**What and for whom**
- A palm-sized floor robot that teaches children from about four to code without a screen. The child keys in a row of moves on its back, and the robot drives them in order, with sounds and lit eyes.
- We sell through large retail chains, which reopen the price every year. It is a cheap product: cost comes first once safety is met. Bought parts should be standard ones with a second source.

**Use**
- Seven commands: forward, back, left, right, go, pause, clear. A key must work wherever a small finger lands on it.
- One forward command is one 125 mm square of a play mat, driven in 2 s or less. Turns are made on the spot.
- A step ends within 3 mm of its mark, a quarter turn within 3 degrees.
- It drives from a smooth floor onto a mat 2 mm thick.
- A light accessory of up to 50 g clips on at the rear. We will design accessories to suit the robot.

**Size and power**
- At most 90 mm wide, 120 mm long, 70 mm high, and 250 g ready to play.
- Runs on household batteries from any shop, changed by an adult with a screwdriver.
- Three hours of play on one set, driving half the time.

**Safety and rough handling**
- Indoor toy, to EN 71-1 and IEC 62115.
- Survives a drop from 850 mm.
- Takes 110 N pressed on top, and 50 N from a thumb on the front.
- Nothing a child can grip comes off under a 90 N pull.
- Children will turn and hold anything that moves. That must not break the drive.
- A battery put in backwards must do no harm.

**Volume**
- 100,000 a year.
- Processes and suppliers are open.

---

**What the mat and the child ask of the drive**

The robot will weigh about 223 g, or 2.2 N. I expect some 60 % of that on the driven wheels. The hardest normal job is the edge of the 2 mm mat. With the accessory on, each wheel carries about 1.06 N. A wheel of 20 mm radius then needs 1.06 × 20 × 0.44 = 9.3 mN m to climb. The child is far stronger: it will twist a wheel, pull it with 90 N and lean on the top with 110 N. These loads size the axle, the clutch and the shells.

**Turning on the spot**

A steered axle has a turning circle and would leave the grid. Two wheels driven separately turn about the point between them, so one skid at the front completes the layout. The track is 63.2 mm and the tyres are 40 mm, so a quarter turn takes 142 degrees at each wheel, in opposite senses. A 125 mm step is almost exactly one wheel turn.

The axle lies 18 mm behind the middle, because cells and motors fill the front. That keeps weight on the skid: 0.5 N on the end of the rear mount, 38 mm behind the axle, takes only 0.3 N off the skid's 0.9 N or so. The price is a nose that sweeps a 73 mm radius in a turn, over the line of its square.

**Which cells**

Three AAA cells lie side by side across the floor at 10.9 mm pitch and give 4.5 V. AA cells hold more, but at about 15.1 mm pitch they make the robot 12.6 mm longer. That is 121 mm against a limit of 120.

Each cell has a fixed button at plus and a coil spring at minus. Ribs stand 0.4 mm proud of the plus button. Only a pip passes between them, so a reversed cell leaves the circuit open.

**Fitting two motors between the wheels**

Size 130 brushed motors are cheap and have enough power. Laid end to end between the wheels, two need about 2 × (25 + 8) = 66 mm. The wheel wells add 24 mm, which uses up the whole 90 mm. So I set them lengthwise, side by side above the cells, each with a worm.

The worm drives 24 teeth, then come two stages of 12:30, for 150:1. At 7,500 rpm the wheel makes 50 rpm, or 105 mm/s. The worm wastes power: 0.45 mN m × 150 × 0.3 efficiency = 20 mN m at the wheel. That is still twice the 9.3 needed. Acetal and nylon gears alternate, so that unlike plastics run together.

**A wheel that a child can turn**

The worm's lead angle is 4.8 degrees, so it cannot be driven backwards. A forced wheel would strip the teeth. The output gear is therefore free on the axle, and a spring presses its six 35-degree dogs into a hub fixed to the axle. The spring gives 1.35 N/mm × 5.7 mm = 7.7 N. At a mean radius of 4 mm, with grease, that makes about 30 mN m. Friction under the spring brings it near 35, an estimate to be tested. At that torque a tooth of the output gear carries 35 / 7.5 = 4.7 N, or about 10 MPa, against 45 for moist nylon.

The axle is headed steel with a collar. Under a 90 N pull the collar bears on the nylon cover over a ring from 4.8 to 5.2 mm, 3.1 mm², at 29 MPa. Moist nylon yields at around 45, so it holds for a short test without much in hand. Even if one wheel takes the whole 110 N press, the axle sees 110 × 4.2 / 6.3 = 73 MPa, and its steel yields above 200.

**Knowing where it is**

Timing the motors alone would drift as the cells run down. A 12-slot disc on each worm wheel passes a bought fork light barrier. Both edges give 150 counts a wheel turn, or 0.84 mm each. The disc sits ahead of the spur gears and the clutch, so it sees neither their play nor a slipping wheel.

**Seven keys, one mat**

Seven bought switches would each need placing and soldering. One silicone mat with carbon pills springs all the keys back and closes gold combs on the main board. The stroke is 0.6 mm.

A key pressed at its edge rocks on the far side of its flange. The round keys need up to 6.0 degrees to close the contact. With the arrows' play, about 0.47 mm over a 4 mm sleeve, they could tip only 6.7, and the mouldings' scatter can use up the difference. So the round keys are 0.1 mm smaller across: 0.57 mm of play allows 8.1 degrees.

The keys stand 0.9 mm proud, so a flat plate still rests on them after their stroke. The 3 mm of silicone over each pill gives way for the last 0.3 mm.

**Shells, face and rear mount**

The shells, the face and the rear mount are injection moulded in ABS, which is tough and cheap at 100,000 a year. Two shells meet at 32 mm height, with a lip and four screws from below. The face panel and rear mount have side tabs trapped between the shells, so they need no screws and cannot slip out. With 90 N applied off centre on the mount, the nearer tab takes about 66 N. At a lever of 1.2 mm that is about 12 MPa. With all 90 N on one tab it is about 16, and ABS yields at about 40.

The mount has a sprung tongue with a bead for the accessory to click onto. Its shape is my own and follows no standard.

The skid is an acetal cone of 30 degrees that is 2.25 mm high at its rim, enough for the mat's edge. With a friction of 0.25 under it, climbing takes 0.88 × tan(30° + 14°) = 0.85 N of push. The wheels carry about 1.31 N, which asks for a tyre friction of 0.65. The tyres are therefore soft TPE.

**Wires and current**

The driver holds each motor to 0.35 A. With 0.2 A for the speaker and 0.04 A for lamps and sensors, the total is 0.94 A, below the resettable fuse's 1.1 A. A warm fuse holds less, but the lasting load, with both clutches slipping at 0.25 A a motor, is only 0.74 A. The fuse sits on the plus contact, ahead of all wiring.

No wire crosses a moving joint. Fingers on the gearbox covers and slotted ribs in the chassis keep leads off the wheels. The slack is stowed in the hollow rear mount. The five plugs are all different, so none can be swapped.

**Building and opening it**

1. Fit contacts, skid and switch to the chassis.
2. Drop in the finished gearbox from above and screw down its four feet.
3. Press both wheels on at once, while the axles' inner ends meet.
4. Stand the face and the rear mount in the chassis.
5. Load the upper shell upside down with keys, speaker, mat and board.
6. Stand it open like a lid, push in the four rear plugs, close it and drive four screws.
7. Fit the cells and the door.

The tapping screws are all 2.2 mm, in two lengths. The door's own screw stays captive in it.

**Check against the brief**

- Size: 78 × 108 × 61 mm with AAA cells, which is within the limits; with AA cells about 84 × 119 × 65 mm. That leaves 1 mm in length, to be confirmed once the larger bay is drawn.
- Mass: to be weighed. The pieces add up to about 223 g, without leads and the boards' small parts. With AA cells it would be about 273 g, 23 g over the limit.
- Seven commands, sound and eyes: met.
- Keys work at any edge: to be tested. At nominal sizes the function keys have 2.1 degrees to spare, or 0.15 mm of play, and the arrows 2.0 degrees.
- Step time: met on fresh cells, 125 / 105 = 1.2 s; to be tested on cells near their end.
- Turns on the spot: met, though the nose sweeps beyond the square.
- Step and turn accuracy: to be tested. One count is 0.84 mm, or 1.5 degrees if both wheels err. The fitted tyre runs about 0.4 mm larger across, which adds 1.3 mm to a step and 0.9 degrees to a turn, so the counts must be set from its true size.
- 2 mm mat: torque and skid height are enough; grip is to be tested on smooth floors.
- Accessory of 50 g: met for balance with its weight at the mount's end; a longer one and the click are to be tested.
- Household batteries, screwdriver: met.
- Three hours: missed. 2 W for half of three hours is 3 Wh, or 1 Wh from each small cell. This is the price of the short body. An alkaline AAA gives about 0.8 Wh at such a current, enough for some 2.4 hours. The bay must take AA cells, with the rear mount 2 mm shorter to keep the length at 119 mm, and body and track 6 mm wider so that the longer cells clear the wheel wells. With the larger shells they add about 50 g and 4 mm of height. At least 23 g must then be saved elsewhere, and where it can come from without weakening the shells or the gearbox case has to be worked out. The climb onto the mat and the wheels' angle for a quarter turn must be worked out again.
- Drop from 850 mm: to be tested. Inside corners are rounded for it.
- 110 N on top: the axle holds; the shell, the gearbox covers and their feet are to be tested.
- 50 N on the front: to be tested. Ribs back the panel's upper and lower edges.
- 90 N pull: the mount's tabs and the axle's collar hold by calculation; the wheel's press fit, the gearbox covers' screws, the face panel and the skid are to be tested. The tyres miss it: stretched by 9 % they slip over the rim's flange, which in soft TPE takes far less than 90 N. They must be moulded onto the wheels.
- Forced wheels: the clutch protects the gears; its torque is to be tested. The robot loses its place when it slips.
- Reversed battery: met at nominal sizes, with a gap of 0.4 mm; to be tested with cells of several makes.
- EN 71-1 and IEC 62115: to be tested as a whole.
- Second sources: missed for the motor driver chip, which has one maker. The board needs a driver with the same current limit that two makers supply; whether it still runs on low cells has to be checked. The motors' long flatted shaft is an order variant.
- Cost: not costed. Parts, moulds and assembly must be priced before release.

The model that follows still has the AAA bay, the stretched-on tyres and the single-maker driver. Please don't order moulds until the bay and the tyres are changed and the weight for the bay is saved. The driver affects only the main board, and must be settled before boards are ordered.

design.py (build123d, millimetres) builds the pieces and their assembly, and ends with product, the parts list, where each made piece names the folder of its shop programs. Part 1 of 2:

FILE: design.py
"""Screenless coding robot: a two-wheeled floor toy with seven keys. The face looks toward -y, its left is +x."""

import functools
import math

from build123d import *


# Shell
WIDTH, LENGTH, CORNER = 70, 99, 12
FLAT_W, FLAT_L, FLAT_R = 32, 64, 2  # the flat of the top, which rolls into the sides
TOP, ROLL = 60, 19
BELLY, BELLY_R, SEAM = 4, 7, 32
WALL, DRAFT = 2, 1.5
INSIDE_R, ROOT_R = 0.9, 0.5  # radii where two walls meet, and at the root of a post
LIP_H, LIP_T, LIP_PLAY, SKIRT = 2, 1, 0.15, 0.95
FLOOR = BELLY + WALL
SLOT_L, SLOT_W, SLOT_PITCH, SLOT_Y = 12, 1.7, 3.2, -23.7
SLOT_DEEP, SLOT_LEAN, SLIT_L, SLIT_W = 1.1, 15, 10.3, 0.4
SLOT_YS = [SLOT_Y + k * SLOT_PITCH for k in (-1, 0, 1)]

# Tapping screws 2.2 and their bosses
PILOT, CLEAR, BOSS = 1.75, 2.5, 5
SHELL_SCREWS = [(24, -41.7), (-24, -41.7), (20, 41.7), (-20, 41.7)]
TUBE_TOP, TUBE_D, TUBE_BORE = 40, 7.2, 4.7

# Wire keepers: two fingers on each gearbox cover, and a slotted rib beside each rear screw tube
FINGER_YS, FINGER_W, FINGER_T, FINGER_SPAN, FINGER_GAP, FINGER_BARB = (8, 16.5), 2.2, 1.4, (16.5, 23.7), 0.75, 0.25
FORK_X, FORK_Y, FORK_W, FORK_T, FORK_SLOT, FORK_SPAN = 12.7, 42.7, 8.6, 1.2, 1, (20, 29)

# Keys, by their openings
CROSS_Y, CENTRE_D = 6.5, 10.6
ARROW_APEX, ARROW_SHOULDER, ARROW_TAIL, ARROW_HOLLOW = 20.5, 8.8, 4.2, 6.5
ARROW_TIP_R, ARROW_LOBE_R = 3, 2.4
FUNCTION_X, FUNCTION_Y, FUNCTION_D = 16.6, -11.9, 10.2
KEY_PLAY, ROUND_PLAY, KEY_EDGE, KEY_PROUD = 0.2, 0.25, 0.5, 0.9  # the round keys must tip further to close their contacts
KEY_WALL, KEY_ROOF, KEY_FLANGE, KEY_STEM, KEY_TRAVEL = 1.2, 1.5, 0.6, 3, 0.6
FLANGE_GAP = 0.5  # between the flanges of neighbouring keys
DECK, ARROW_STEM = 56, 12.5  # underside of the keys' sleeves; radius of the arrows' domes
ARROW_TURNS = (0, 180, 90, 270)  # back, forward, right, left
KEY_SPOTS = [(-ARROW_STEM * math.sin(math.radians(a)), CROSS_Y + ARROW_STEM * math.cos(math.radians(a))) for a in ARROW_TURNS]
KEY_SPOTS += [(0, CROSS_Y), (FUNCTION_X, FUNCTION_Y), (-FUNCTION_X, FUNCTION_Y)]

# Key mat and main board, which hangs with its parts downward, so that its own x is the robot's -x
BOARD_Z, BOARD_T, BOARD_W, BOARD_FRONT, BOARD_REAR, BOARD_R = 50.5, 1.2, 55, -20.5, 34.5, 3
BOARD_HOLE, BOARD_SCREWS = 2.4, [(22, -2.5), (-22, -2.5), (15, 22), (-15, 22)]
MAT_T, MAT_W, MAT_FRONT, MAT_REAR = 1, 45, -17.8, 27
DOME_D, DOME_H, DOME_TOP, DOME_WEB, PILL_D, PILL_T, PILL_SUNK = 7.8, 4.2, 4.6, 0.55, 3.5, 0.4, 0.2
DOME_PRELOAD, VENT_W, VENT_DEEP = 0.2, 1.5, 0.3  # the domes are drawn free, so far into the keys' stems
PILL_Z = KEY_TRAVEL + DOME_PRELOAD
# JST sockets: pitch, end past the last pin, body in front of and behind the pins, height, hole
SERIES = {"XH": (2.5, 2.45, 3.4, 2.35, 7, 1), "PH": (2, 1.95, 2.8, 1.7, 6, 0.75), "ZH": (1.5, 1.5, 2.2, 1.3, 4.5, 0.7)}
PLUG_HEAD, SOCKET_ROW = 1.8, 31
SOCKETS = {  # series, ways, x, y and turn on the board. No two are alike, and all leads from the chassis come to the rear edge.
    "Power": ("XH", 2, -8, SOCKET_ROW, 0), "Motor": ("PH", 4, 2.5, SOCKET_ROW, 0), "Signal": ("ZH", 6, 14.5, SOCKET_ROW, 0),
    "Eye": ("ZH", 3, -16.5, SOCKET_ROW, 0), "Sound": ("ZH", 2, 24.5, -16.2, -90)}

# Speaker
SPEAKER_Y, SPEAKER_Z, SPEAKER_D, SPEAKER_H, MAGNET_D = -28, 54.5, 23, 5, 12
RETAINER_X, RETAINER_W, RETAINER_T, RETAINER_SPRING = 17, 7, 1.3, 0.3

# Face, eyes and lug. Their backs lie END_Y from the middle, and their centres on the seam.
END_Y, END_WALL, END_PLAY, END_LEAN = 45.6, 1.6, 0.15, 3
TAB_OUT, FACE_TAB_H, FACE_TAB_T, LUG_TAB_H, LUG_TAB_T = 2.2, 12, 1.3, 20, 1.55
BACKING_X, BACKING_T, BACKING_L = 5.2, 1.3, 4  # ribs behind the upper and lower edges of face and lug
FACE_W, FACE_R, FACE_DEEP, FACE_EDGE, FACE_CURVE = 45.8, 14, 6.1, 2.5, 100
FACE_H = 36
EYE_X, EYE_D, EYE_RIM, EYE_TIP = 8.3, 9.2, 5.6, 6.7
EYE_UP, EYE_SEAT, EYE_FLANGE = 6, 3.3, 11
EYE_BOARD_Z, EYE_BOARD_W, EYE_BOARD_H, EYE_BOARD_T = -2.1, 30, 20, 1.2
EYE_SCREWS = [(0, 6), (0, -6)]  # from the middle of the eye board
LAMP_PITCH, LAMP_HOLE, EYE_WIRES, WIRE_HOLE = 2.54, 0.9, [(x, -7.5) for x in (6, 8.5, 11)], 0.8
LUG_W, LUG_R, LUG_DEEP, LUG_CHAMFER = 41, 3.3, 10.3, 1.3
TONGUE_W, GROOVE_W, BEAD_L = 5.8, 1.4, 1.6
LUG_H, TONGUE_T, BEAD_H, CHANNEL_DEEP, CHANNEL_WALL = 34, 1.2, 0.55, 2.7, 1.2
CHANNEL_W = TONGUE_W + 2 * GROOVE_W

# Wheels. Heights are measured outward from the wheel's inner face.
AXLE_Y, WHEEL_OUT = 18.2, 39
TYRE_D, TYRE_W, TYRE_STRETCH, RIM_D, WHEEL_IN = 40, 4.8, 0.6, 36, 28.2
AXLE_Z = TYRE_D / 2
DOME_LINE = [(10, 10.55), (15.6, 9.5), (19.3, 1.3 + TYRE_W)]  # radius and height where each arc of the dome ends
WELL_R, WELL_X, WELL_WALL = 21.3, 26.8, 1.5

# Gear train: worm on 24 teeth, then 12:30 twice, 150:1. Places are (y, z), and spans run outward along x
MODULE, WORM_WHEEL_TEETH, PINION_TEETH, GEAR_TEETH, SHIFT, THINNED = 0.5, 24, 12, 30, 0.3, 0.03
WORM_D, WORM_LEAD, WORM_TURNS, WORM_START, WORM_END, WORM_PRESS = 6, math.pi * MODULE, 5, 5.4, 1, 0.02
CENTRE_PLAY, SPUR_RATIO = 0.05, GEAR_TEETH / PINION_TEETH
SPUR_CENTRES = MODULE * (PINION_TEETH + GEAR_TEETH) / 2 + CENTRE_PLAY
AXLE_AT, WORM_WHEEL_AT = (AXLE_Y, AXLE_Z), (6, 24)
MIDDLE_WAY = math.atan2(AXLE_Z - WORM_WHEEL_AT[1], AXLE_Y - WORM_WHEEL_AT[0]) + math.acos(math.dist(AXLE_AT, WORM_WHEEL_AT) / 2 / SPUR_CENTRES)
MIDDLE_AT = (WORM_WHEEL_AT[0] + SPUR_CENTRES * math.cos(MIDDLE_WAY), WORM_WHEEL_AT[1] + SPUR_CENTRES * math.sin(MIDDLE_WAY))
MOTOR_X, MOTOR_Y = 9.5, -3.5
MOTOR_Z = WORM_WHEEL_AT[1] + (MODULE * WORM_WHEEL_TEETH + WORM_D) / 2 + CENTRE_PLAY
MOTOR_D, MOTOR_FLATS, MOTOR_L, MOTOR_SHAFT, MOTOR_NOSE, MOTOR_TAIL, SHAFT_FLAT = 20.1, 15.1, 25, 14.7, 6.15, 10, 0.7
TAG_Z, TAG_X, TAG_OUT = -21.8, 5, 11
MOTOR_PLAY = (0.2, 0.7)  # at the motor's shaft end and at its tail; the draft takes 0.13 of each
DISC_SPAN, WORM_WHEEL_SPAN, FIRST_PINION_END = (3.2, 7.7), (7.7, 11.3), 17
MIDDLE_SPAN, SECOND_PINION_END, OUTPUT_SPAN, HUB_END = (13.5, 16.5), 21.3, (17.5, 20.5), 22.7
END_FLOAT, PIN_D, PIN_L, PIN_FLOAT, PIN_BORE, PIN_SEAT, PIN_STARTS = 0.2, 2, 20, 0.6, 2.15, 2.05, (0.6, 3.3)
DISC_D, DISC_T, DISC_X, DISC_SLOTS, KEYED_D, KEYED_FLAT, DISC_PRESS = 14.6, 1, 4.2, 12, 4.6, 1.8, 0.03
AXLE_D, SHANK_D, SPIGOT_D, AXLE_SPAN, AXLE_PLAY, AXLE_FLOAT = 4, 3.5, 3.8, (0.2, 36.6), 0.2, 0.3
COLLAR_D, COLLAR_SPAN = 5.6, (HUB_END, HUB_END + 1)
CLIP_GROOVE, CLIP_SLOT, CLIP_D, CLIP_T, CLIP_X = 2.3, 0.65, 6, 0.6, 4.2  # DIN 6799
KNURL_PRESS, KNURLS = 0.03, [(OUTPUT_SPAN[1] + 0.5, HUB_END), (29, 35.6)]  # the knurls' crests add 0.15 to the press
AXLE_BORE, SHANK_BORE, HUB_BORE, WHEEL_BORE = AXLE_D + AXLE_PLAY, SHANK_D + AXLE_PLAY, AXLE_D - KNURL_PRESS, SPIGOT_D - KNURL_PRESS
DOGS, DOG_H, DOG_TOP, DOG_RAMP, DOG_RADII, DOG_PLAY, HUB_D = 6, 0.5, 0.8, 35, (3, 5), 0.04, 10.6
SPRING_WIRE, SPRING_D, SPRING_COILS, SPRING_FREE = 0.55, 4.8, 9, 18.4
SPRING_FITTED = OUTPUT_SPAN[0] - CLIP_X - CLIP_T

# Gearbox case, parted in the plane of the motor's axis
CASE_WALL, CASE_LID, CASE_WEB, CASE_FLANGE, CASE_BOSS, BEARING_D, BEARING_END = 1.3, 1.5, 0.65, 2, 4.4, 7.8, 27.4
CASE_INSIDE, COVER_FLAT = 23.4, MOTOR_X + MOTOR_FLATS / 2 + 0.1
GEAR_ROOM = [(-1.9, 38.7), (-1.9, 20.5), (2.2, 15.6), (10.2, 15.6), (14.3, 11.4), (21.9, 11.4), (26.8, 16.3), (26.8, 26.6), (20.3, 38.7)]
CASE_TOP = GEAR_ROOM[0][1] + CASE_WALL
CASE_SCREWS = [(27.3, 11.1), (1.2, 42.8), (-33, 41)]
CASE_PEGS, PEG_D, GUSSET_H = [(27.4, 33.9), (-32.8, 25)], 2.2, 5
CASE_FEET = [(16, 31.6, 19), (22, -15, 26.5)]  # x, y and height of each cover's two screwed feet
SENSOR_W, SENSOR_T, SENSOR_GAP, SENSOR_BASE, SENSOR_Z, SENSOR_H = 6, 4, 2.5, 6, 12.6, 6.9

# Battery bay for three AAA cells (IEC LR03), its door and contacts
BAY_Y, BAY_W, BAY_L, BAY_R, BAY_TOP, BAY_WALL = -20, 50, 33, 1.2, 16.7, 1.7
DOOR_T, DOOR_LAP, DOOR_PLAY, DOOR_TAB_X, DOOR_TAB_W = 2, 0.8, 0.2, 12.5, 10
CELL_D, CELL_L, CELL_PITCH = 10.3, 44.3, 10.9
CELL_Z = BELLY + DOOR_T + CELL_D / 2
CELLS = [(BAY_Y + k * CELL_PITCH, plus) for k, plus in ((-1, 1), (0, -1), (1, 1))]  # y, and the side to which plus points
SCOOP_AT, SCOOP_D, SCOOP_TOP, SCOOP_LEAN, SCOOP_WALL = (16.5, BAY_Y + BAY_L / 2), 13, 12.3, 12, 1.4
DOOR_HINGE_Y = BAY_Y - BAY_L / 2 - BAY_WALL - 0.45
DOOR_SCREW_Y, DOOR_HEAD_Z, DOOR_CUP_Z, DOOR_CUP_D, NUT_Z, NUT_FLATS = 2.6, 5.7, 6.9, 7, 8.8, 4
KEEPER_D, KEEPER_T = 4, 0.4  # washer that keeps the screw in the door
STRIP, CONTACT_X, CONTACT_H, CONTACT_W, BRIDGE_BAR, BUTTON_D, BUTTON_H = 0.5, 24.75, 10, 4.4, 1.8, 1.7, 0.5
BUTTON_AT, BUTTON_X = CELL_Z - BAY_TOP + CONTACT_H, CONTACT_X - STRIP - BUTTON_H
TANG_W, TANG_L, TANG_PRESS, BARB_W = 3.3, 3.3, 0.06, 3.8
TAB_W, TAB_L, TAB_HOLE, TAB_HOLE_AT = 2.8, 6.4, 1.2, CONTACT_H + TANG_L + 3.1  # push-on tab 2.8 x 0.5, DIN 46244
RECEPTACLE_L, FUSE_D, FUSE_T, FUSE_LEG = 11.5, 7, 3, 1
COIL_WIRE, COIL_D, COIL_TURNS, COIL_FREE = 0.35, 3.5, 4, 6.5  # its end lies well inside the cell's flat minus pole, 4.3 across
COIL_FITTED = BUTTON_X + CONTACT_X - STRIP - CELL_L
GUARD_GAP, GUARD_T, GUARD_FOOT = 4.6, 1.4, 8.7  # a pair of ribs at each end of each cell; the plus pip is 3.8 across at most
PLUS_GUARD, MINUS_GUARD = BUTTON_X - 0.4, CONTACT_X - STRIP - 2.6  # their faces
SIGN_X, SIGN_L, SIGN_W, SIGN_DEEP = 15.5, 5, 1.1, 0.3

# Skid and power switch
SKID_Y, SKID_D, SKID_H, SKID_TIP, SKID_RAMP = -42.7, 9.4, 2.7, 3, 30
SKID_STEM, SKID_FLATS, SKID_GRIP, SKID_BARB, SKID_SLIT = 4, 2.8, 6.5, 0.4, 1.8
SKID_ROOM = 0.25  # under the barbs, so that they click in at the worst of both mouldings' scatter
SWITCH_Y, SWITCH_Z, SWITCH_HOLES, SWITCH_TRAVEL, KNOB, THUMB_W, THUMB_L = 37.3, 13.9, 19, 3, 3, 3.4, 4
RECESS_W, RECESS_L, RECESS_DEEP, RECESS_WALL, THUMB_SUNK = 13, 8.4, 2, 1.6, 0.3
CAP_Z, CAP_GAP, CAP_TOP = BELLY + RECESS_DEEP + RECESS_WALL, 0.4, 1.6  # the recess's roof, and the cap's plate over it
THUMB_END = BELLY + THUMB_SUNK - CAP_Z

UP = (Align.CENTER, Align.CENTER, Align.MIN)
tan = lambda degrees: math.tan(math.radians(degrees))
polar = lambda r, radians: (r * math.cos(radians), r * math.sin(radians))


# ---------------------------------------------------------------- sketches and features

def discs(d, *spots):
    with BuildSketch() as s:
        with Locations(*(spots or [(0, 0)])):
            Circle(d / 2)
    return s.sketch


def pads(w, h, *spots, r=0):
    with BuildSketch() as s:
        with Locations(*(spots or [(0, 0)])):
            RectangleRounded(w, h, r) if r else Rectangle(w, h)
    return s.sketch


def figure(points, r=0, grow=0):
    """A polygon, its corners rounded by r, grown all round."""
    with BuildSketch() as s:
        Polygon(*points, align=None)
        if r:
            fillet(s.vertices(), r)
        if grow:
            offset(amount=grow)
    return s.sketch


def oblong(a, b, d):
    with BuildSketch() as s:
        SlotCenterPoint(((a[0] + b[0]) / 2, (a[1] + b[1]) / 2), b, d)
    return s.sketch


def prism(sketch, start, end, draft=0.0, plane=Plane.XY):
    """The sketch extruded from one height to another, narrowing on the way by the draft angle."""
    solids = [Solid.extrude(f, (0, 0, abs(end - start))) for f in sketch.faces()]
    if draft:
        solids = [s.draft([f for f in s.faces() if abs(f.normal_at().Z) < 0.5], Plane.XY, draft) for s in solids]
    return [plane.location * Pos(0, 0, start) * (s if end > start else s.mirror(Plane.XY)) for s in solids]


def boss(*sizes, **more):
    add(prism(*sizes, **more))


def pocket(*sizes, **more):
    add(prism(*sizes, **more), mode=Mode.SUBTRACT)


def rooted(sketch, floor, end, draft, r):
    """A boss that rises from a floor with a radius round its root; its foot is sunk in that floor."""
    with BuildPart() as p:
        boss(offset(sketch, r + 0.1, mode=Mode.PRIVATE), floor - 0.5, floor)
        boss(sketch, floor, end, draft)
        fillet([w for f in p.faces().filter_by(Plane.XY).group_by(Axis.Z)[1] for w in f.inner_wires()[0].edges()], r)
    return p.part


def turned(points):
    """A profile of (radius, height) revolved about z."""
    with BuildPart() as p:
        revolve(Plane.XZ * figure(points), Axis.Z)
    return p.part


def chamfered_bore(d, start, end, lead=0.3):
    """A bore along z with a lead-in at its start."""
    inward = math.copysign(lead, end - start)
    return turned([(0, start), (d / 2 + lead, start), (d / 2, start + inward), (d / 2, end), (0, end)])


# ---------------------------------------------------------------- skin

@functools.cache
def crown(inset=0.0):
    """The body above the seam: a drafted band, and a roll whose corners tighten toward the flat top."""
    lean = (TOP - ROLL - SEAM) * tan(DRAFT) + inset
    rows = []
    for k in range(13):
        turn = math.radians(DRAFT + (90 - DRAFT) * k / 12)
        out = math.cos(turn)
        rows.append((TOP - ROLL + (ROLL - inset) * math.sin(turn), FLAT_W + (WIDTH - 2 * lean - FLAT_W) * out,
                     FLAT_L + (LENGTH - 2 * lean - FLAT_L) * out, FLAT_R + (CORNER - lean - FLAT_R) * out))
    band = [(SEAM, WIDTH - 2 * inset, LENGTH - 2 * inset, CORNER - inset), rows[0]]
    with BuildPart() as p:
        for sections in (band, rows):
            loft([Pos(0, 0, z) * pads(w, l, r=r) for z, w, l, r in sections], ruled=sections is band)
    return p.part


def plan(inset):
    return pads(WIDTH - 2 * inset, LENGTH - 2 * inset, r=CORNER - inset)


@functools.cache
def tub(inset=0.0):
    """The body below the seam"""
    with BuildPart() as p:
        boss(plan(inset), SEAM, BELLY + min(inset, WALL), DRAFT)
        fillet(p.faces().sort_by(Axis.Z)[0].edges(), BELLY_R - inset)
    return p.part


def barrel(w, h, r, grow=0.0):
    """Outline of face and lug: widest on the seam, so that their windows draw from both shells."""
    half, lean = w / 2 + grow, (h / 2 + grow) * tan(END_LEAN)
    with BuildSketch() as s:
        Polygon(*[(side * x, side * y) for side in (1, -1) for x, y in ((half - lean, -h / 2 - grow), (half, 0), (half - lean, h / 2 + grow))], align=None)
        fillet([v for v in s.vertices() if abs(v.Y) > 1], r + grow)
        fillet([v for v in s.vertices() if abs(v.Y) < 0.01], 30 + grow)
    return s.sketch


FACE_PLANE = Plane((0, -END_Y, SEAM), x_dir=(1, 0, 0), z_dir=(0, -1, 0))
LUG_PLANE = Plane((0, END_Y, SEAM), x_dir=(-1, 0, 0), z_dir=(0, 1, 0))


def end_windows(reach=8, start=0):
    return (prism(barrel(FACE_W, FACE_H, FACE_R, END_PLAY), start, reach, plane=FACE_PLANE)
            + prism(barrel(LUG_W, LUG_H, LUG_R, END_PLAY), start, reach, plane=LUG_PLANE))


def backing(end, long=BACKING_L, out=0):
    """Plan of the two ribs behind the face (end -1) or the lug (1), which take a push or a knock"""
    return pads(BACKING_T, long, *[(x, end * (END_Y - END_PLAY + out - long / 2)) for x in (BACKING_X, -BACKING_X)])


def wells(grow=0.0, reach=40):
    """The two wheel wells: arches that open downward, their back walls drafted"""
    r, lean = WELL_R + grow, math.radians(DRAFT)
    shoulder, foot = polar(r, lean), r / math.cos(lean) + AXLE_Z * tan(DRAFT)
    with BuildPart() as p:
        with BuildSketch(Plane.YZ.offset(WELL_X - 5)):
            with BuildLine(Pos(AXLE_AT)):
                ThreePointArc(shoulder, (0, r), (-shoulder[0], shoulder[1]))
                Polyline((-shoulder[0], shoulder[1]), (-foot, -AXLE_Z), (foot, -AXLE_Z), shoulder)
            make_face()
        extrude(amount=reach - WELL_X + 5)
        split(bisect_by=Plane((WELL_X - grow, 0, BELLY), z_dir=(1, 0, -tan(1))))
        fillet(p.faces().sort_by(Axis.X)[0].edges().sort_by(Axis.Z)[1:], INSIDE_R + grow)
    return [p.part.solid(), p.part.solid().mirror(Plane.YZ)]


def arrow(grow=0.0):
    """The opening of the arrow that points to +y, about the middle of the cross, grown all round."""
    apex, shoulder, tail = ARROW_APEX + grow * math.sqrt(2), ARROW_SHOULDER - grow, ARROW_TAIL + grow
    with BuildSketch() as s:
        Polygon((0, apex), (shoulder - apex, shoulder), (-tail, shoulder), (-tail, 0), (tail, 0), (tail, shoulder), (apex - shoulder, shoulder), align=None)
        Circle(max(ARROW_HOLLOW - grow, tail + 0.6), mode=Mode.SUBTRACT)
        corners = lambda test: [v for v in s.vertices() if test(abs(v.X), v.Y)]
        fillet(corners(lambda x, y: y < shoulder - 0.01), min(max(0.55 + grow, 0.2), 0.9))
        fillet(corners(lambda x, y: abs(x - tail) < 0.01 and abs(y - shoulder) < 0.01), max(0.5 - grow, 0.2))
        fillet(corners(lambda x, y: x > apex - shoulder - 0.01), ARROW_LOBE_R + grow)
        fillet(corners(lambda x, y: y > apex - 0.01), ARROW_TIP_R + grow)
    return s.sketch


def key_outlines(grow=0.0):
    return [Pos(0, CROSS_Y) * Rot(0, 0, a) * arrow(grow) for a in ARROW_TURNS] + [
        discs(CENTRE_D + 2 * grow, KEY_SPOTS[4]), discs(FUNCTION_D + 2 * grow, *KEY_SPOTS[5:])]


def top_openings():
    """Key openings and sound slots."""
    tools = [s for o in key_outlines(0.04) for s in prism(o, TOP + 0.5, DECK, 0.6)]
    for y in SLOT_YS:
        tools += prism(oblong(((SLOT_W - SLOT_L) / 2, y), ((SLOT_L - SLOT_W) / 2, y), SLOT_W + tan(SLOT_LEAN)), TOP + 0.5, TOP - SLOT_DEEP, SLOT_LEAN)
    return tools


def slit_grooves():
    """Grooves from below, which open a slit along the rear edge of each slot's floor."""
    edge = SLOT_W / 2 - SLOT_DEEP * tan(SLOT_LEAN)
    return prism(pads(SLIT_L, 1, *[(0, y + edge - SLIT_W + 0.5) for y in SLOT_YS]), TOP - WALL - 0.5, TOP - SLOT_DEEP)


def make_upper_shell():
    with BuildPart() as inside:
        for o in key_outlines(KEY_WALL):  # guide sleeves
            boss(o, TOP - 1.2, DECK)
        for side in (1, -1):  # ribs that keep the function keys from turning
            boss(pads(2.4, 1.2, (side * (FUNCTION_X - 7.1), FUNCTION_Y)), TOP, DECK - 2.4, 0.6)
        boss(discs(SPEAKER_D + 2.8, (0, SPEAKER_Y)), TOP, SPEAKER_Z - 2, 1)
        pocket(discs(SPEAKER_D + 0.3, (0, SPEAKER_Y)), SPEAKER_Z - 2, SPEAKER_Z, 1)
        pocket(discs(SPEAKER_D - 1, (0, SPEAKER_Y)), SPEAKER_Z, TOP, 1)
        for x, y in BOARD_SCREWS:  # gussets, whose feet hold the mat down
            boss(pads(1.2, 8.6, (x, y)), TOP, BOARD_Z + MAT_T, 0.6)
        for x, y in SHELL_SCREWS:  # webs that tie the posts to the side walls
            boss(pads(14, 1.4, (x + math.copysign(7, x), y)), TOP, TUBE_TOP + 2, 0.6)
        retainer_screws = [(RETAINER_X, SPEAKER_Y), (-RETAINER_X, SPEAKER_Y)]
        posts = [(BOARD_SCREWS[:2], BOARD_Z, 6.6), (BOARD_SCREWS[2:], BOARD_Z, 7.7), (retainer_screws, SPEAKER_Z - SPEAKER_H, 8.7),
                 (SHELL_SCREWS[:2], TUBE_TOP, 13.2), (SHELL_SCREWS[2:], TUBE_TOP, 14.2)]
        for spots, foot, _ in posts:
            boss(discs(BOSS + 2 * (TOP - foot) * tan(0.6), *spots), TOP, foot, 0.6)
        add(crown(WALL * 0.6), mode=Mode.INTERSECT)
    with BuildPart() as ribs:
        for end, high in ((-1, FACE_H), (1, LUG_H)):
            boss(backing(end), TOP, SEAM + high / 2 - END_WALL, 0.6)
        add(crown(WALL * 0.3), mode=Mode.INTERSECT)
    with BuildPart() as p:
        add(crown())
        add(crown(WALL), mode=Mode.SUBTRACT)
        pocket(plan(SKIRT), SEAM, SEAM + LIP_H + 0.2, DRAFT)
        add(inside.part)
        for spots, foot, deep in posts:
            pocket(discs(PILOT + 0.05, *spots), foot, foot + deep, 0.6)
        add(end_windows(start=-1) + wells() + top_openings(), mode=Mode.SUBTRACT)
        add(slit_grooves(), mode=Mode.SUBTRACT)
        add(ribs.part)
    return p.part


def door_outline(grow=0.0):
    """The door laps the bay and the finger scoop, and reaches past its screw at nearly full width."""
    side, front, knee, rear = BAY_W / 2 + DOOR_LAP, BAY_Y - BAY_L / 2 - DOOR_LAP, SCOOP_AT[1] - 0.5, SCOOP_AT[1] + SCOOP_D / 2 + DOOR_LAP
    half = [(side, front), (side, knee), (side - 4.5, rear)]
    with BuildSketch() as s:
        add(figure(half + [(-x, y) for x, y in half[::-1]], 2, grow))
        add(discs(DOOR_CUP_D + 1 + 2 * grow, (0, DOOR_SCREW_Y)))
    return s.sketch


def axle_slots(reach=33.5):
    """Slots down the wells' backs, in which the gearbox's bearing bosses seat."""
    r, lean, high = BEARING_D / 2 + 0.1, math.radians(3), WELL_R + 4
    side, top = polar(r, -lean), r / math.cos(lean) + high * tan(3)
    with BuildSketch() as s:
        with BuildLine(Pos(AXLE_AT)):
            ThreePointArc((-side[0], side[1]), (0, -r), side)
            Polyline(side, (top, high), (-top, high), (-side[0], side[1]))
        make_face()
    return prism(s.sketch, -reach, reach, plane=Plane.YZ)


def cell_guards():
    """Ribs beside each contact. At plus they stand proud of it, so that only the pip gets through and a reversed cell leaves the circuit open;
    at minus they stop the cell before the spring goes solid."""
    with BuildSketch() as s:
        for y, plus in CELLS:
            for side, face in ((plus, PLUS_GUARD), (-plus, MINUS_GUARD)):
                add(pads(BAY_W / 2 + 1 - face, GUARD_T, *[(side * (BAY_W / 2 + 1 + face) / 2, y + k * (GUARD_GAP + GUARD_T) / 2) for k in (1, -1)]))
    return s.sketch


def polarity_signs():
    """Plus and minus over each cell, as IEC 62115 asks."""
    return pads(SIGN_W, SIGN_L, *[(x, y) for y, _ in CELLS for x in (SIGN_X, -SIGN_X)]) + pads(SIGN_L, SIGN_W, *[(plus * SIGN_X, y) for y, plus in CELLS])


def underside_openings():
    """All that is let into the chassis from below, but the wells."""
    with BuildPart() as bay:
        boss(pads(BAY_W, BAY_L, (0, BAY_Y), r=BAY_R), BELLY + DOOR_T, BAY_TOP, 1)
        fillet(bay.faces().sort_by(Axis.Z)[-1].edges(), INSIDE_R)
        boss(pads(BAY_W, GUARD_GAP + GUARD_T, *[(0, y) for y, _ in CELLS]), BELLY + DOOR_T, BAY_TOP, 1)  # square seats for the contacts' shoulders
        boss(discs(SCOOP_D, SCOOP_AT), BELLY + DOOR_T, SCOOP_TOP, SCOOP_LEAN)  # a fingertip rolls the rear cell out from here
        boss(polarity_signs(), BAY_TOP, BAY_TOP + SIGN_DEEP)
        for k in (-0.5, 0.5):  # ribs between the cells
            pocket(pads(BAY_W - 12, 1.3, (0, BAY_Y + k * CELL_PITCH)), BAY_TOP, BAY_TOP - 2.8, 2)
        pocket(cell_guards(), BAY_TOP, GUARD_FOOT, 0.6)
    tools = bay.part.solids() + prism(door_outline(), BELLY - 1, BELLY + DOOR_T)
    tools += prism(pads(DOOR_TAB_W + 0.8, 4, *[(x, DOOR_HINGE_Y + 1.85) for x in (DOOR_TAB_X, -DOOR_TAB_X)]), BELLY - 1, FLOOR + 1.9, 3)
    tools += prism(discs(DOOR_CUP_D + 0.4, (0, DOOR_SCREW_Y)), BELLY, DOOR_CUP_Z) + prism(discs(2.4, (0, DOOR_SCREW_Y)), BELLY, NUT_Z)
    tools += prism(discs(KEEPER_D + 0.4, (0, DOOR_SCREW_Y)), BELLY, DOOR_CUP_Z + KEEPER_T + 0.2)
    tools += prism(pads(STRIP + 0.1, TANG_W - TANG_PRESS, *[(side * (CONTACT_X - STRIP / 2), y) for side in (1, -1) for y, _ in CELLS]), BAY_TOP - 0.1, BAY_TOP + BAY_WALL)
    tools += prism(discs(TUBE_BORE + 2 * (TUBE_TOP - WALL) * tan(0.6), *SHELL_SCREWS), 0, TUBE_TOP - WALL, 0.6) + prism(discs(CLEAR, *SHELL_SCREWS), TUBE_TOP - WALL - 1, TUBE_TOP)
    tools += prism(discs(SKID_STEM + 0.3, (0, SKID_Y)), SKID_H - 1, SKID_H + SKID_GRIP, 0.6)
    tools += prism(pads(RECESS_W + 0.2, RECESS_L + 0.2, (0, SWITCH_Y), r=2), BELLY - 1, BELLY + RECESS_DEEP, 5)
    return tools + prism(pads(THUMB_W + SWITCH_TRAVEL + 1, THUMB_L + 0.9, (0, SWITCH_Y), r=0.5), BELLY, CAP_Z)


def wire_forks(root):
    """Slotted ribs that hold the leads low and inboard of the rear screw tubes."""
    (low, high), spots = FORK_SPAN, [(side * FORK_X, FORK_Y) for side in (1, -1)]
    with BuildPart() as p:
        boss(pads(FORK_W, FORK_T + 2 * (high - root) * tan(0.6), *spots), root, high, 0.6)
        pocket(pads(FORK_SLOT + 0.15, 4, *spots), high, low, 0.6)
        pocket(pads(FORK_SLOT + 1.4, 4, *spots), high, high - 1.2, 30)
    return p.part


def make_chassis():
    """The lower shell, with wheel wells, battery bay and screw tubes"""
    feet = [(side * x, y, z) for x, y, z in CASE_FEET for side in (1, -1)]
    posts = feet + [(side * SWITCH_HOLES / 2, SWITCH_Y, SWITCH_Z) for side in (1, -1)]
    roof, ledge, base, side_wall = BAY_TOP + BAY_WALL, BELLY + DOOR_T + SCOOP_WALL, FLOOR - 0.5, SKIRT + LIP_PLAY + LIP_T
    post = lambda x, y, z, root: prism(discs(BOSS + 2 * (z - root) * tan(0.6), (x, y)), root, z, 0.6)[0]
    tubes = lambda root: prism(discs(TUBE_D + 2 * (TUBE_TOP - root) * tan(0.6), *SHELL_SCREWS), root, TUBE_TOP, 0.6)
    with BuildPart() as hollow:  # the room under the seam, rounded where wells, tubes and posts meet floor and walls
        add(tub(side_wall))
        add(wells(WELL_WALL), mode=Mode.SUBTRACT)
        fillet([e for e in hollow.edges(Select.NEW) if e.center().Z < SEAM - 1], INSIDE_R)
        add(tubes(base) + [post(x, y, z, base) for x, y, z in posts if y > 0], mode=Mode.SUBTRACT)
        fillet([e for e in hollow.edges(Select.NEW) if e.center().Z < SWITCH_Z - 1], ROOT_R)
    with BuildPart() as room:  # what the inner features may fill
        add(tub(WALL * 0.6))
        boss(plan(WALL - 0.4), SEAM - 1, SEAM + LIP_H)
        boss(plan(WALL + 0.6), SEAM - 1, TOP - ROLL + 3)
    with BuildPart() as bay:
        add(rooted(pads(BAY_W + 2 * BAY_WALL, BAY_L + 2 * BAY_WALL, (0, BAY_Y), r=BAY_R + BAY_WALL), FLOOR, roof, 1, INSIDE_R))
        fillet(bay.faces().sort_by(Axis.Z)[-1].edges(), INSIDE_R + BAY_WALL)
        add([post(x, y, z, roof - 1) for x, y, z in posts if y < 0])
        fillet(bay.edges(Select.NEW), ROOT_R)
        boss((door_outline(SCOOP_WALL) & pads(WIDTH, 16, (0, SCOOP_AT[1] + 7))) + pads(2 * WELL_X + 4, 4, (0, SCOOP_AT[1] + 1)), base, ledge)  # roofs the door's rear
        fillet([e for e in bay.edges(Select.NEW) if e.center().Z > ledge - 0.01], INSIDE_R)
        add(rooted(discs(SCOOP_D + 1.5 * SCOOP_WALL, SCOOP_AT), ledge, SCOOP_TOP + SCOOP_WALL, SCOOP_LEAN, ROOT_R))
        pocket(pads(DOOR_TAB_W + 2, 2, *[(x, DOOR_HINGE_Y - 0.85) for x in (DOOR_TAB_X, -DOOR_TAB_X)]), FLOOR, FLOOR + INSIDE_R)  # flat seats for the door's toes
    with BuildPart() as inside:
        add([bay.part, wire_forks(base), *tubes(SEAM), *[well.split(Plane.XY.offset(SEAM)) for well in wells(WELL_WALL)]])
        boss(pads(4.4, 3.5, *[(x - math.copysign(1, x), y + 3.2) for x, y in SHELL_SCREWS[:2]]), base, roof - 2, 1)
        boss(pads(7.4, 9.5, (0, SKID_Y + 0.95), r=2.5), base, SKID_H + SKID_GRIP, 1)
        boss(pads(RECESS_W + 2 * RECESS_WALL, RECESS_L + 2 * RECESS_WALL, (0, SWITCH_Y), r=3), base, CAP_Z)
        for end, high, long in ((-1, FACE_H, 2 * BACKING_L), (1, LUG_H, BACKING_L)):
            boss(backing(end, long), BELLY, SEAM - high / 2 + END_WALL + 0.5, 0.6)
            boss(backing(end, BACKING_L + 1, BACKING_L), BELLY, SEAM - high / 2 - 0.5, 0.6)
        boss(pads(11, 11, (0, DOOR_SCREW_Y), r=2), base, NUT_Z - 0.5, 1)
        boss(discs(7, (0, DOOR_SCREW_Y)), base, NUT_Z + 1.7, 1)
        add(room.part, mode=Mode.INTERSECT)
    with BuildPart() as p:
        add(tub())
        boss(plan(SKIRT + LIP_PLAY), SEAM, SEAM + LIP_H)
        add([hollow.part, *prism(plan(side_wall), SEAM, SEAM + LIP_H)], mode=Mode.SUBTRACT)
        boss(discs(SKID_D + 0.3, (0, SKID_Y)), FLOOR + 1.2, SKID_H, 1)
        add(inside.part)
        for x, y, z in posts:
            pocket(discs(PILOT + 0.05, (x, y)), z, roof if y < 0 else base, 0.6)
        with BuildSketch(Plane.XY.offset(NUT_Z)):  # ISO 4032 M2 nut, pressed in
            with Locations((0, DOOR_SCREW_Y)):
                RegularPolygon(NUT_FLATS / 2 - 0.03, 6, major_radius=False)
        extrude(amount=3, mode=Mode.SUBTRACT)
        for tool in end_windows() + wells() + axle_slots() + underside_openings():
            add(tool, mode=Mode.SUBTRACT)
    return p.part


def make_battery_door():
    """The cells lie on it. Two toes hook over the floor at the front, and a screw holds the rear"""
    front, edge = BAY_Y - BAY_L / 2, DOOR_HINGE_Y
    toe = [(front - 0.7, BELLY), (front + 0.6, BELLY), (front + 0.4, FLOOR + 1.4), (edge - 1.4, FLOOR + 1.4), (edge - 1.6, FLOOR + 0.1), (edge + 0.2, FLOOR + 0.1)]
    with BuildPart() as p:
        boss(door_outline(-DOOR_PLAY), BELLY, BELLY + DOOR_T)
        boss(discs(DOOR_CUP_D, (0, DOOR_SCREW_Y)), BELLY + DOOR_T, DOOR_CUP_Z, 1)
        for x in (DOOR_TAB_X, -DOOR_TAB_X):
            boss(figure(toe), x - DOOR_TAB_W / 2, x + DOOR_TAB_W / 2, plane=Plane.YZ)
        boss(pads(BAY_W - 8, 1.2, *[(0, BAY_Y + k * CELL_PITCH) for k in (-0.5, 0.5)]), BELLY + DOOR_T, BELLY + DOOR_T + 2, 2)  # ribs between the cells
        pocket(discs(4.6, (0, DOOR_SCREW_Y)), BELLY, DOOR_HEAD_Z, 1)
        pocket(discs(2.2, (0, DOOR_SCREW_Y)), BELLY, DOOR_CUP_Z)
    return p.part


def face_body(inset):
    with BuildPart() as p:
        boss(barrel(FACE_W, FACE_H, FACE_R, -inset), 0, FACE_DEEP + 1, 1)
        add(prism(discs(2 * (FACE_CURVE - inset), (0, FACE_DEEP - FACE_CURVE)), -FACE_W, FACE_W, plane=Plane.YZ), mode=Mode.INTERSECT)
        fillet(p.faces().sort_by(Axis.Z)[-1].edges(), FACE_EDGE - inset)
    return p.part


def end_tabs(w, high, thick):
    """Tabs that lie between the shells' wall and the screw tubes. They follow the wall's draft, and bear on their whole length"""
    lean = high * tan(DRAFT)
    with BuildPart() as p:
        boss(pads(TAB_OUT + 1.4, high, *[(side * (w + TAB_OUT - 1.4) / 2, 0) for side in (1, -1)], r=0.5), 0, thick + 1)
        add(prism(figure([(-high, 0), (high, 0), (high, thick - lean), (0, thick), (-high, thick - lean)]), -w, w, plane=Plane.YZ), mode=Mode.INTERSECT)
    return p.part


def make_face_panel():
    eyes, screws = [(EYE_X, EYE_UP), (-EYE_X, EYE_UP)], [(x, y + EYE_UP) for x, y in EYE_SCREWS]
    with BuildPart() as p:
        add(face_body(0))
        add(face_body(END_WALL), mode=Mode.SUBTRACT)
        add(end_tabs(FACE_W, FACE_TAB_H, FACE_TAB_T))
        boss(discs(EYE_FLANGE + 1, *eyes), EYE_SEAT + 1.6, EYE_SEAT)  # seats for the lenses
        boss(discs(BOSS + 0.15, *screws), EYE_SEAT + 1.4, EYE_BOARD_Z, 0.6)
        pocket(discs(PILOT + 0.05, *screws), EYE_BOARD_Z, EYE_BOARD_Z + 6, 0.6)
        pocket(discs(EYE_D + 0.25, *eyes), FACE_DEEP + 1, EYE_SEAT, 0.6)
    return p.part


def make_eye_lens():
    """A dome on a tube; the eye board keeps its flange behind the face."""
    r, under, lean, foot = EYE_D / 2, EYE_SEAT - 1, 0.1, EYE_BOARD_Z + END_FLOAT
    with BuildPart() as p:
        with BuildSketch(Plane.XZ):
            with BuildLine():
                Polyline((r - 0.05, EYE_RIM), (r, EYE_SEAT), (EYE_FLANGE / 2, EYE_SEAT), (EYE_FLANGE / 2, under), (r, under), (r - lean, foot),
                         (r - 1.2, foot), (r - 1.2 - 2 * lean, EYE_RIM - 0.8), (0, EYE_TIP - 1.4), (0, EYE_TIP))
                TangentArc((0, EYE_TIP), (r - 0.05, EYE_RIM), tangent=(1, 0))
            make_face()
        revolve()
    return p.part


def channel(grow=0.0):
    """The closed bed of the lug's tongue, seen from the end."""
    return pads(CHANNEL_W + 0.1 + 2 * grow, 2 * (CHANNEL_DEEP + grow), (0, LUG_H / 2), r=0.6 + grow)


def lug_room():
    with BuildPart() as p:
        boss(barrel(LUG_W, LUG_H, LUG_R, -END_WALL), 0, LUG_DEEP - END_WALL, 2.5)
        pocket(channel(CHANNEL_WALL), LUG_DEEP, 0, 0.6)
        fillet([e for e in p.edges() if e.bounding_box().size.Z > 1 and abs(e.center().X) < CHANNEL_W and e.center().Y > LUG_H / 2 - END_WALL - 0.5], INSIDE_R + 0.3)
        fillet(p.faces().sort_by(Axis.Z)[-1].edges(), INSIDE_R)
    return p.part


def tongue():
    """A free spring tongue, whose bead clicks 0.35 deep into an accessory's socket."""
    root, tip = CHANNEL_WALL, LUG_DEEP - 0.1
    top = lambda z: LUG_H / 2 - z * tan(1)
    with BuildPart() as p:
        with BuildSketch(Plane.YZ):
            with BuildLine():
                foot, crest, end = (top(tip - BEAD_L), tip - BEAD_L), (top(tip) + BEAD_H, tip - BEAD_L / 2), (top(tip), tip)
                Polyline(end, (top(root) - TONGUE_T + 0.1, tip), (top(root) - TONGUE_T, root), (top(root), root), foot)
                ThreePointArc(foot, crest, end)
            make_face()
        extrude(amount=TONGUE_W, both=True)
        add(prism(pads(TONGUE_W + 0.1, 2 * LUG_H), root, LUG_DEEP, 0.6), mode=Mode.INTERSECT)
    return p.part


def make_rear_lug():
    """Two grooves set off a middle tongue with a bead."""
    with BuildPart() as p:
        boss(barrel(LUG_W, LUG_H, LUG_R), 0, LUG_DEEP, 1)
        chamfer(p.faces().sort_by(Axis.Z)[-1].edges(), LUG_CHAMFER)
        add(lug_room(), mode=Mode.SUBTRACT)
        add(end_tabs(LUG_W, LUG_TAB_H, LUG_TAB_T))
        pocket(channel(), LUG_DEEP, CHANNEL_WALL, 0.6)
        add(tongue())
    return p.part


# ---------------------------------------------------------------- keys: z = 0 is the top of the flange

KEY_TOP, KEY_FOOT = TOP + KEY_PROUD - DECK, BOARD_Z + DOME_H - DOME_PRELOAD - DECK


def key_underside(flange, room, stem_at, roof):
    """Flange, hollow and stem of a key"""
    boss(flange, 0, -1)
    pocket(room, -1, roof, 1)
    boss(discs(KEY_STEM + 0.1, stem_at), roof, KEY_FOOT, 1)


def rolled_top(knee):
    """Side view of a key whose top follows the shell's roll from the knee on."""
    with BuildSketch() as s:
        with Locations((knee, KEY_TOP - ROLL)):
            Circle(ROLL)
            Rectangle(ROLL, ROLL, align=(Align.MAX, Align.MIN))
    return s.sketch


def arrow_key(knee=None):
    """The flange runs to the corners of the tail. Pressed at any edge, the key rocks on the opposite flange: 4.7 degrees close the contact, and the sleeve allows 6.7."""
    gap, far = FLANGE_GAP / math.sqrt(2), ARROW_APEX + 2
    with BuildSketch() as flange:
        add(arrow(KEY_FLANGE))
        Polygon((0, gap), (far, far + gap), (-far, far + gap), align=None, mode=Mode.INTERSECT)
        Circle(CENTRE_D / 2 + KEY_FLANGE + FLANGE_GAP, mode=Mode.SUBTRACT)
    with BuildPart() as p:
        boss(arrow(-KEY_PLAY), 0, KEY_TOP + (1 if knee else 0), 0.6)
        if knee:
            add(prism(rolled_top(knee), -ROLL, ROLL, plane=Plane.YZ), mode=Mode.INTERSECT)
        fillet([e for e in p.edges() if e.bounding_box().min.Z > 1 and len([f for f in p.faces() if e in f.edges() and f.normal_at().Z > 0.5]) == 1], KEY_EDGE)
        key_underside(flange.sketch, arrow(-KEY_PLAY - KEY_WALL), (0, ARROW_STEM), KEY_TOP - KEY_ROOF)
    return p.part


def make_arrow_key():
    return arrow_key()


def make_side_arrow_key():
    """Its tip reaches over the shell's roll, and follows it."""
    return arrow_key(FLAT_W / 2)


def make_centre_key():
    d = CENTRE_D - 2 * ROUND_PLAY
    with BuildPart() as p:
        boss(discs(d), 0, KEY_TOP, 0.6)
        fillet(p.faces().sort_by(Axis.Z)[-1].edges(), KEY_EDGE)
        key_underside(discs(CENTRE_D + 2 * KEY_FLANGE), discs(d - 2 * KEY_WALL), (0, 0), KEY_TOP - KEY_ROOF)
    return p.part


def make_function_key():
    """Its top follows the shell's roll toward +x; a fork on the flange straddles a rib."""
    d = FUNCTION_D - 2 * ROUND_PLAY
    with BuildSketch() as flange:
        Circle(FUNCTION_D / 2 + KEY_FLANGE)
        add(pads(4, 4.2, (-5.8, 0), r=0.5))
        add(pads(4, 1.6, (-7.7, 0)), mode=Mode.SUBTRACT)
    with BuildPart() as p:
        boss(discs(d), 0, KEY_TOP + 1, 0.6)
        add(prism(rolled_top(FLAT_W / 2 - FUNCTION_X), -d, d, plane=Plane.XZ), mode=Mode.INTERSECT)
        fillet([e for e in p.edges() if e.bounding_box().min.Z > 1 and e.bounding_box().size.X > 0.1], KEY_EDGE)
        key_underside(flange.sketch, discs(d - 2 * KEY_WALL), (0, 0), KEY_TOP - KEY_ROOF - 0.3)
    return p.part


def dome_room():
    """The air under one dome of the mat."""
    r, top, pill = DOME_D / 2, DOME_TOP / 2, PILL_Z + PILL_T
    return turned([(0, 0), (r, 0), (r - 0.1, MAT_T - 0.1), (top + 0.1, DOME_H - 1.6), (top - 0.1, pill - PILL_SUNK), (PILL_D / 2, pill - PILL_SUNK), (PILL_D / 2, pill), (0, pill)])


def mat_vents():
    """Grooves that let the air under each dome out to the mat's edge and back"""
    return prism(pads(2 * MAT_W, VENT_W, (0, CROSS_Y), (0, FUNCTION_Y)) + pads(VENT_W, 2 * MAT_W), 0, VENT_DEEP)


def make_key_mat():
    """Seven domes that spring the keys back and carry the carbon pills"""
    r, top = DOME_D / 2, DOME_TOP / 2
    dome = turned([(0, MAT_T), (r + DOME_WEB + 0.1, MAT_T), (top + 0.1, DOME_H - 1.05 + DOME_WEB / 2), (top, DOME_H), (0, DOME_H)])
    with BuildPart() as p:
        boss(pads(MAT_W, MAT_REAR - MAT_FRONT, (0, (MAT_REAR + MAT_FRONT) / 2), r=4), 0, MAT_T)
        pocket(discs(BOSS + 0.3, *BOARD_SCREWS), 0, MAT_T)
        with Locations(*KEY_SPOTS):
            add(dome)
            add(dome_room(), mode=Mode.SUBTRACT)
        add(mat_vents(), mode=Mode.SUBTRACT)
    return p.part


def make_carbon_pill():
    with BuildPart() as p:
        Cylinder(PILL_D / 2, PILL_T, align=UP)
    return p.part


# ---------------------------------------------------------------- wheels and gear train: z runs outward along each axis

def make_wheel():
    tip, rim, flange = WHEEL_OUT - WHEEL_IN, RIM_D / 2, DOME_LINE[-1][0]
    with BuildSketch(Plane.XZ) as section:
        with BuildLine():
            Polyline((0, tip), (0, 0), (flange, 0), (flange, 1), (rim, 1), (rim, 1 + TYRE_W), (flange, 1 + TYRE_W), DOME_LINE[-1])
            at, way = (0, tip), (1, 0)
            for end in DOME_LINE:
                at, way = end, TangentArc(at, end, tangent=way) % 1
        make_face()
    with BuildPart() as room:  # hollow between hub, ribs and rim
        with BuildSketch(Plane.XZ) as s:
            Polygon((SPIGOT_D - 0.1, 0), (rim - 1.5, 0), (rim - 1.7, tip - 2.9), (11, tip - 1.9), (SPIGOT_D + 0.1, tip - 1.7), align=None)
            fillet(s.vertices().group_by(Axis.Y)[1], 1.5)
        revolve()
        for a in range(0, 180, 60):
            pocket(Rot(0, 0, a) * pads(RIM_D, 1.2), tip, 2, 0.6)
    with BuildPart() as p:
        revolve(section.sketch, Axis.Z)
        add([room.part, chamfered_bore(WHEEL_BORE, 0, AXLE_SPAN[1] - WHEEL_IN)], mode=Mode.SUBTRACT)
    return p.part


def make_tyre():
    """Drawn as moulded; stretched into the rim's groove it runs about 0.4 larger across"""
    with BuildPart() as p:
        Cylinder(TYRE_D / 2, TYRE_W, align=UP)
        fillet(p.edges().filter_by(GeomType.CIRCLE), 0.7)
        Hole((RIM_D - TYRE_STRETCH) / 2)
    return p.part


def teeth(count, shift=0.0):
    """Involute outline, 20 degrees, with a tooth on +x."""
    pressure, pitch = math.radians(20), MODULE * count / 2
    base, root = pitch * math.cos(pressure), pitch + MODULE * (shift - 1.25)
    tip = pitch + MODULE * (1 + min(shift, 0.2))  # a shifted pinion's tips are shortened to keep their land
    involute = lambda a: math.tan(a) - a
    half = (MODULE * (math.pi / 2 + 2 * shift * math.tan(pressure)) - THINNED) / 2 / pitch + involute(pressure)
    flank = [(r, half - involute(math.acos(base / r))) for r in (base, (base + tip) / 2, tip)]
    with BuildSketch() as s:
        with BuildLine():
            for k in range(count):
                turn, step = 2 * math.pi * k / count, 2 * math.pi / count
                rising, falling = ([polar(r, turn + way * a) for r, a in flank] for way in (-1, 1))
                Line(polar(root, turn - half), rising[0])
                ThreePointArc(*rising)
                Line(rising[2], falling[2])
                ThreePointArc(*falling[::-1])
                Polyline(falling[0], polar(root, turn + half), polar(root, turn + step - half))
        make_face()
    return s.sketch


def keyed(d, flat, grow=0.0):
    """A shaft with a flat toward +x."""
    with BuildSketch() as s:
        Circle(d / 2 + grow)
        split(bisect_by=Plane.YZ.offset(flat + grow), keep=Keep.BOTTOM)
    return s.sketch


def disc_seat(grow=0.0):
    """Two flats, by which the worm wheel turns the encoder disc."""
    return discs(KEYED_D + 2 * grow) & pads(2 * (KEYED_FLAT + grow), 2 * KEYED_D)


def worm_bore():
    """Pressed on the motor shaft's flat, up to its shoulder"""
    with BuildPart() as p:
        boss(keyed(PIN_D, SHAFT_FLAT, -WORM_PRESS / 2), -WORM_END, WORM_TURNS * WORM_LEAD + WORM_END)
        boss(keyed(PIN_D, SHAFT_FLAT, 0.15), -WORM_END, 0.3 - WORM_END, 25)
    return p.part

def make_worm():
    """Single start, right-handed; its lead angle of 4.8 degrees holds the wheel. The thread starts bluntly on +x"""
    root, tip = WORM_D / 2 - 1.25 * MODULE, WORM_D / 2 + MODULE
    half = lambda r: WORM_LEAD / 4 - 2 * THINNED - (r - WORM_D / 2) * tan(20)
    section = Plane.XZ * figure([(r, way * half(r)) for way, radii in ((-1, (root - 0.1, tip)), (1, (tip, root - 0.1))) for r in radii])
    half_turn = Solid.sweep(section.face(), Edge.make_helix(WORM_LEAD, WORM_LEAD / 2, root), is_frenet=True)
    with BuildPart() as p:
        add(Rot(0, 0, 90) * prism(discs(2 * root), -WORM_END, WORM_TURNS * WORM_LEAD + WORM_END)[0])
        for k in range(2 * WORM_TURNS):
            add(Pos(0, 0, k * WORM_LEAD / 2) * Rot(0, 0, 180 * k) * half_turn, clean=False)
        add(worm_bore(), mode=Mode.SUBTRACT, clean=False)
    return p.part


def make_worm_wheel():
    """24 teeth for the worm, the first pinion, and the encoder disc's hub"""
    with BuildPart() as p:
        boss(disc_seat(), *DISC_SPAN)
        boss(teeth(WORM_WHEEL_TEETH), *WORM_WHEEL_SPAN)
        boss(teeth(PINION_TEETH, SHIFT), WORM_WHEEL_SPAN[1], FIRST_PINION_END)
        pocket(discs(8.4) - discs(KEYED_D + 0.6), WORM_WHEEL_SPAN[0], WORM_WHEEL_SPAN[0] + 1.6)
        add(chamfered_bore(PIN_BORE, DISC_SPAN[0], FIRST_PINION_END, 0.2), mode=Mode.SUBTRACT)
    return p.part


def make_middle_gear():
    """30 teeth and the second pinion"""
    with BuildPart() as p:
        boss(teeth(GEAR_TEETH, -SHIFT), *MIDDLE_SPAN)
        boss(teeth(PINION_TEETH, SHIFT), MIDDLE_SPAN[1], SECOND_PINION_END)
        pocket(discs(10.6) - discs(5), MIDDLE_SPAN[0], MIDDLE_SPAN[0] + 1.2)
        add(chamfered_bore(PIN_BORE, MIDDLE_SPAN[0], SECOND_PINION_END), mode=Mode.SUBTRACT)
    return p.part


def dogs(grow=0.0):
    """The slip clutch's radial ramps."""
    face, top, high = OUTPUT_SPAN[1], DOG_TOP / 2, DOG_H + grow
    foot = top + high / tan(DOG_RAMP)
    ramp = figure([(-foot, face), (foot, face), (top, face + high), (-top, face + high)])
    one = prism(ramp, DOG_RADII[0] - 4 * grow, DOG_RADII[1] + 20 * grow, plane=Plane.YZ)[0]
    return [Rot(0, 0, 360 * k / DOGS) * one for k in range(DOGS)]


def make_output_gear():
    """Free on the axle; the spring presses its dogs into the clutch hub"""
    with BuildPart() as p:
        boss(teeth(GEAR_TEETH, -SHIFT), *OUTPUT_SPAN)
        pocket(discs(10.6) - discs(6.4), OUTPUT_SPAN[0], OUTPUT_SPAN[0] + 1.2)
        add(dogs())
        add(chamfered_bore(SHANK_BORE, OUTPUT_SPAN[1], OUTPUT_SPAN[0]), mode=Mode.SUBTRACT)
    return p.part


def make_clutch_hub():
    """Pressed over the axle's inner knurl up to the collar, against which the spring holds it"""
    with BuildPart() as p:
        boss(discs(HUB_D), OUTPUT_SPAN[1], HUB_END, 1)
        add([*dogs(DOG_PLAY), chamfered_bore(HUB_BORE, HUB_END, OUTPUT_SPAN[1])], mode=Mode.SUBTRACT)
    return p.part


def make_encoder_disc():
    """Pressed on the worm wheel's hub up to its face. Twelve slots; both edges give 150 counts a wheel turn"""
    with BuildPart() as p:
        with BuildSketch(Plane.XY.offset(DISC_X - DISC_T / 2)):
            Circle(DISC_D / 2)
            with PolarLocations(DISC_D / 2, DISC_SLOTS):
                Rectangle(5.4, 1.5, mode=Mode.SUBTRACT)
        extrude(amount=DISC_T)
        boss(discs(KEYED_D + 2.4), DISC_X + DISC_T / 2, DISC_SPAN[1], 1)
        boss(discs(KEYED_D + 2.4), DISC_X - DISC_T / 2, DISC_SPAN[0])
        pocket(disc_seat(-DISC_PRESS / 2), *DISC_SPAN)
        pocket(disc_seat(0.3), DISC_SPAN[1], DISC_SPAN[1] - 0.6, 30)  # lead-in
    return p.part


def axle_profile():
    r, shank, collar, spigot, (start, end), (under, over) = AXLE_D / 2, SHANK_D / 2, COLLAR_D / 2, SPIGOT_D / 2, AXLE_SPAN, COLLAR_SPAN
    return [(0, start), (shank - 0.3, start), (shank, start + 0.3), (shank, OUTPUT_SPAN[1]), (r, KNURLS[0][0]), (r, under),
            (collar - 0.2, under), (collar, under + 0.2), (collar, over - 0.2), (collar - 0.2, over), (r, over),
            (r, WHEEL_IN - 0.4), (spigot, WHEEL_IN), (spigot, end - 0.6), (spigot - 0.3, end), (0, end)]


def make_axle():
    """The headed collar stops the clutch hub, and bears on the cover when the wheel is pulled; an E-clip seats the spring. The wheel's end is thinner,
    so that the cover slips over its knurl. Both wheels are pressed on at once, up to the tips, while the axles' inner ends meet"""
    with BuildPart() as p:
        add(turned(axle_profile()))
        pocket(discs(AXLE_D) - discs(CLIP_GROOVE), CLIP_X, CLIP_X + CLIP_SLOT)
    return p.part


def coil(outer, wire, length):
    """The room of a coil spring as fitted."""
    with BuildPart() as p:
        Cylinder(outer / 2, length, align=UP)
        Hole(outer / 2 - wire)
    return p.part


def make_clutch_spring():
    """It presses with 7.7 N, and the greased dogs slip at 35 mN m"""
    return coil(SPRING_D, SPRING_WIRE, SPRING_FITTED)


# ---------------------------------------------------------------- gearbox case: sketches lie in the robot's y and z, and z runs outward

def gear_room(grow=0.0):
    return figure(GEAR_ROOM, 3, grow)


def motor_room(grow=0.0):
    nose, tail = MOTOR_PLAY
    return pads(MOTOR_L + nose + tail + 2 * grow, MOTOR_D + 0.4 + 2 * grow, (MOTOR_Y + (nose - tail - MOTOR_L) / 2, MOTOR_Z), r=0.3 + grow)


def case_lobes(grow=0.0):
    """Lugs for the screws and pegs, and the light barrier's sump."""
    lobe = lambda at, dy, dz: oblong(at, (at[0] + dy, at[1] + dz), BOSS + 2 * grow)
    (low, high, front), (rear, ahead) = CASE_SCREWS, CASE_PEGS
    return [lobe(low, -2.5, 2.5), lobe(front, 3.5, 0), lobe(rear, -3.1, -1.7), lobe(ahead, 3.5, 0),
            pads(7 + 2 * grow, 6.6 + 2 * grow, (high[0] - 1, high[1] - 0.8), r=1.8 + grow),
            pads(SENSOR_BASE + 3 + 2 * grow, 4 + 2 * grow, (WORM_WHEEL_AT[0], SENSOR_Z + 0.7), r=1 + grow)]


def foot_gusset():
    """Braces the rear foot, through which a push on the shell reaches the axle."""
    (_, y, z), wall = CASE_FEET[0], GEAR_ROOM[6][0]
    return figure([(wall, z - GUSSET_H), (y + 3, z), (y + 3, z + CASE_FLANGE), (wall, z + CASE_FLANGE + GUSSET_H)])


def motor_seats():
    """Half of each seat lies in the frame and half in the cover."""
    across = Plane((MOTOR_Y, MOTOR_Z, MOTOR_X), x_dir=(0, 1, 0), z_dir=(1, 0, 0))
    return prism(discs(MOTOR_NOSE + 0.1), -1, 3, plane=across) + prism(discs(MOTOR_TAIL + 0.1), 1 - MOTOR_L, -MOTOR_L - 2.8, plane=across)
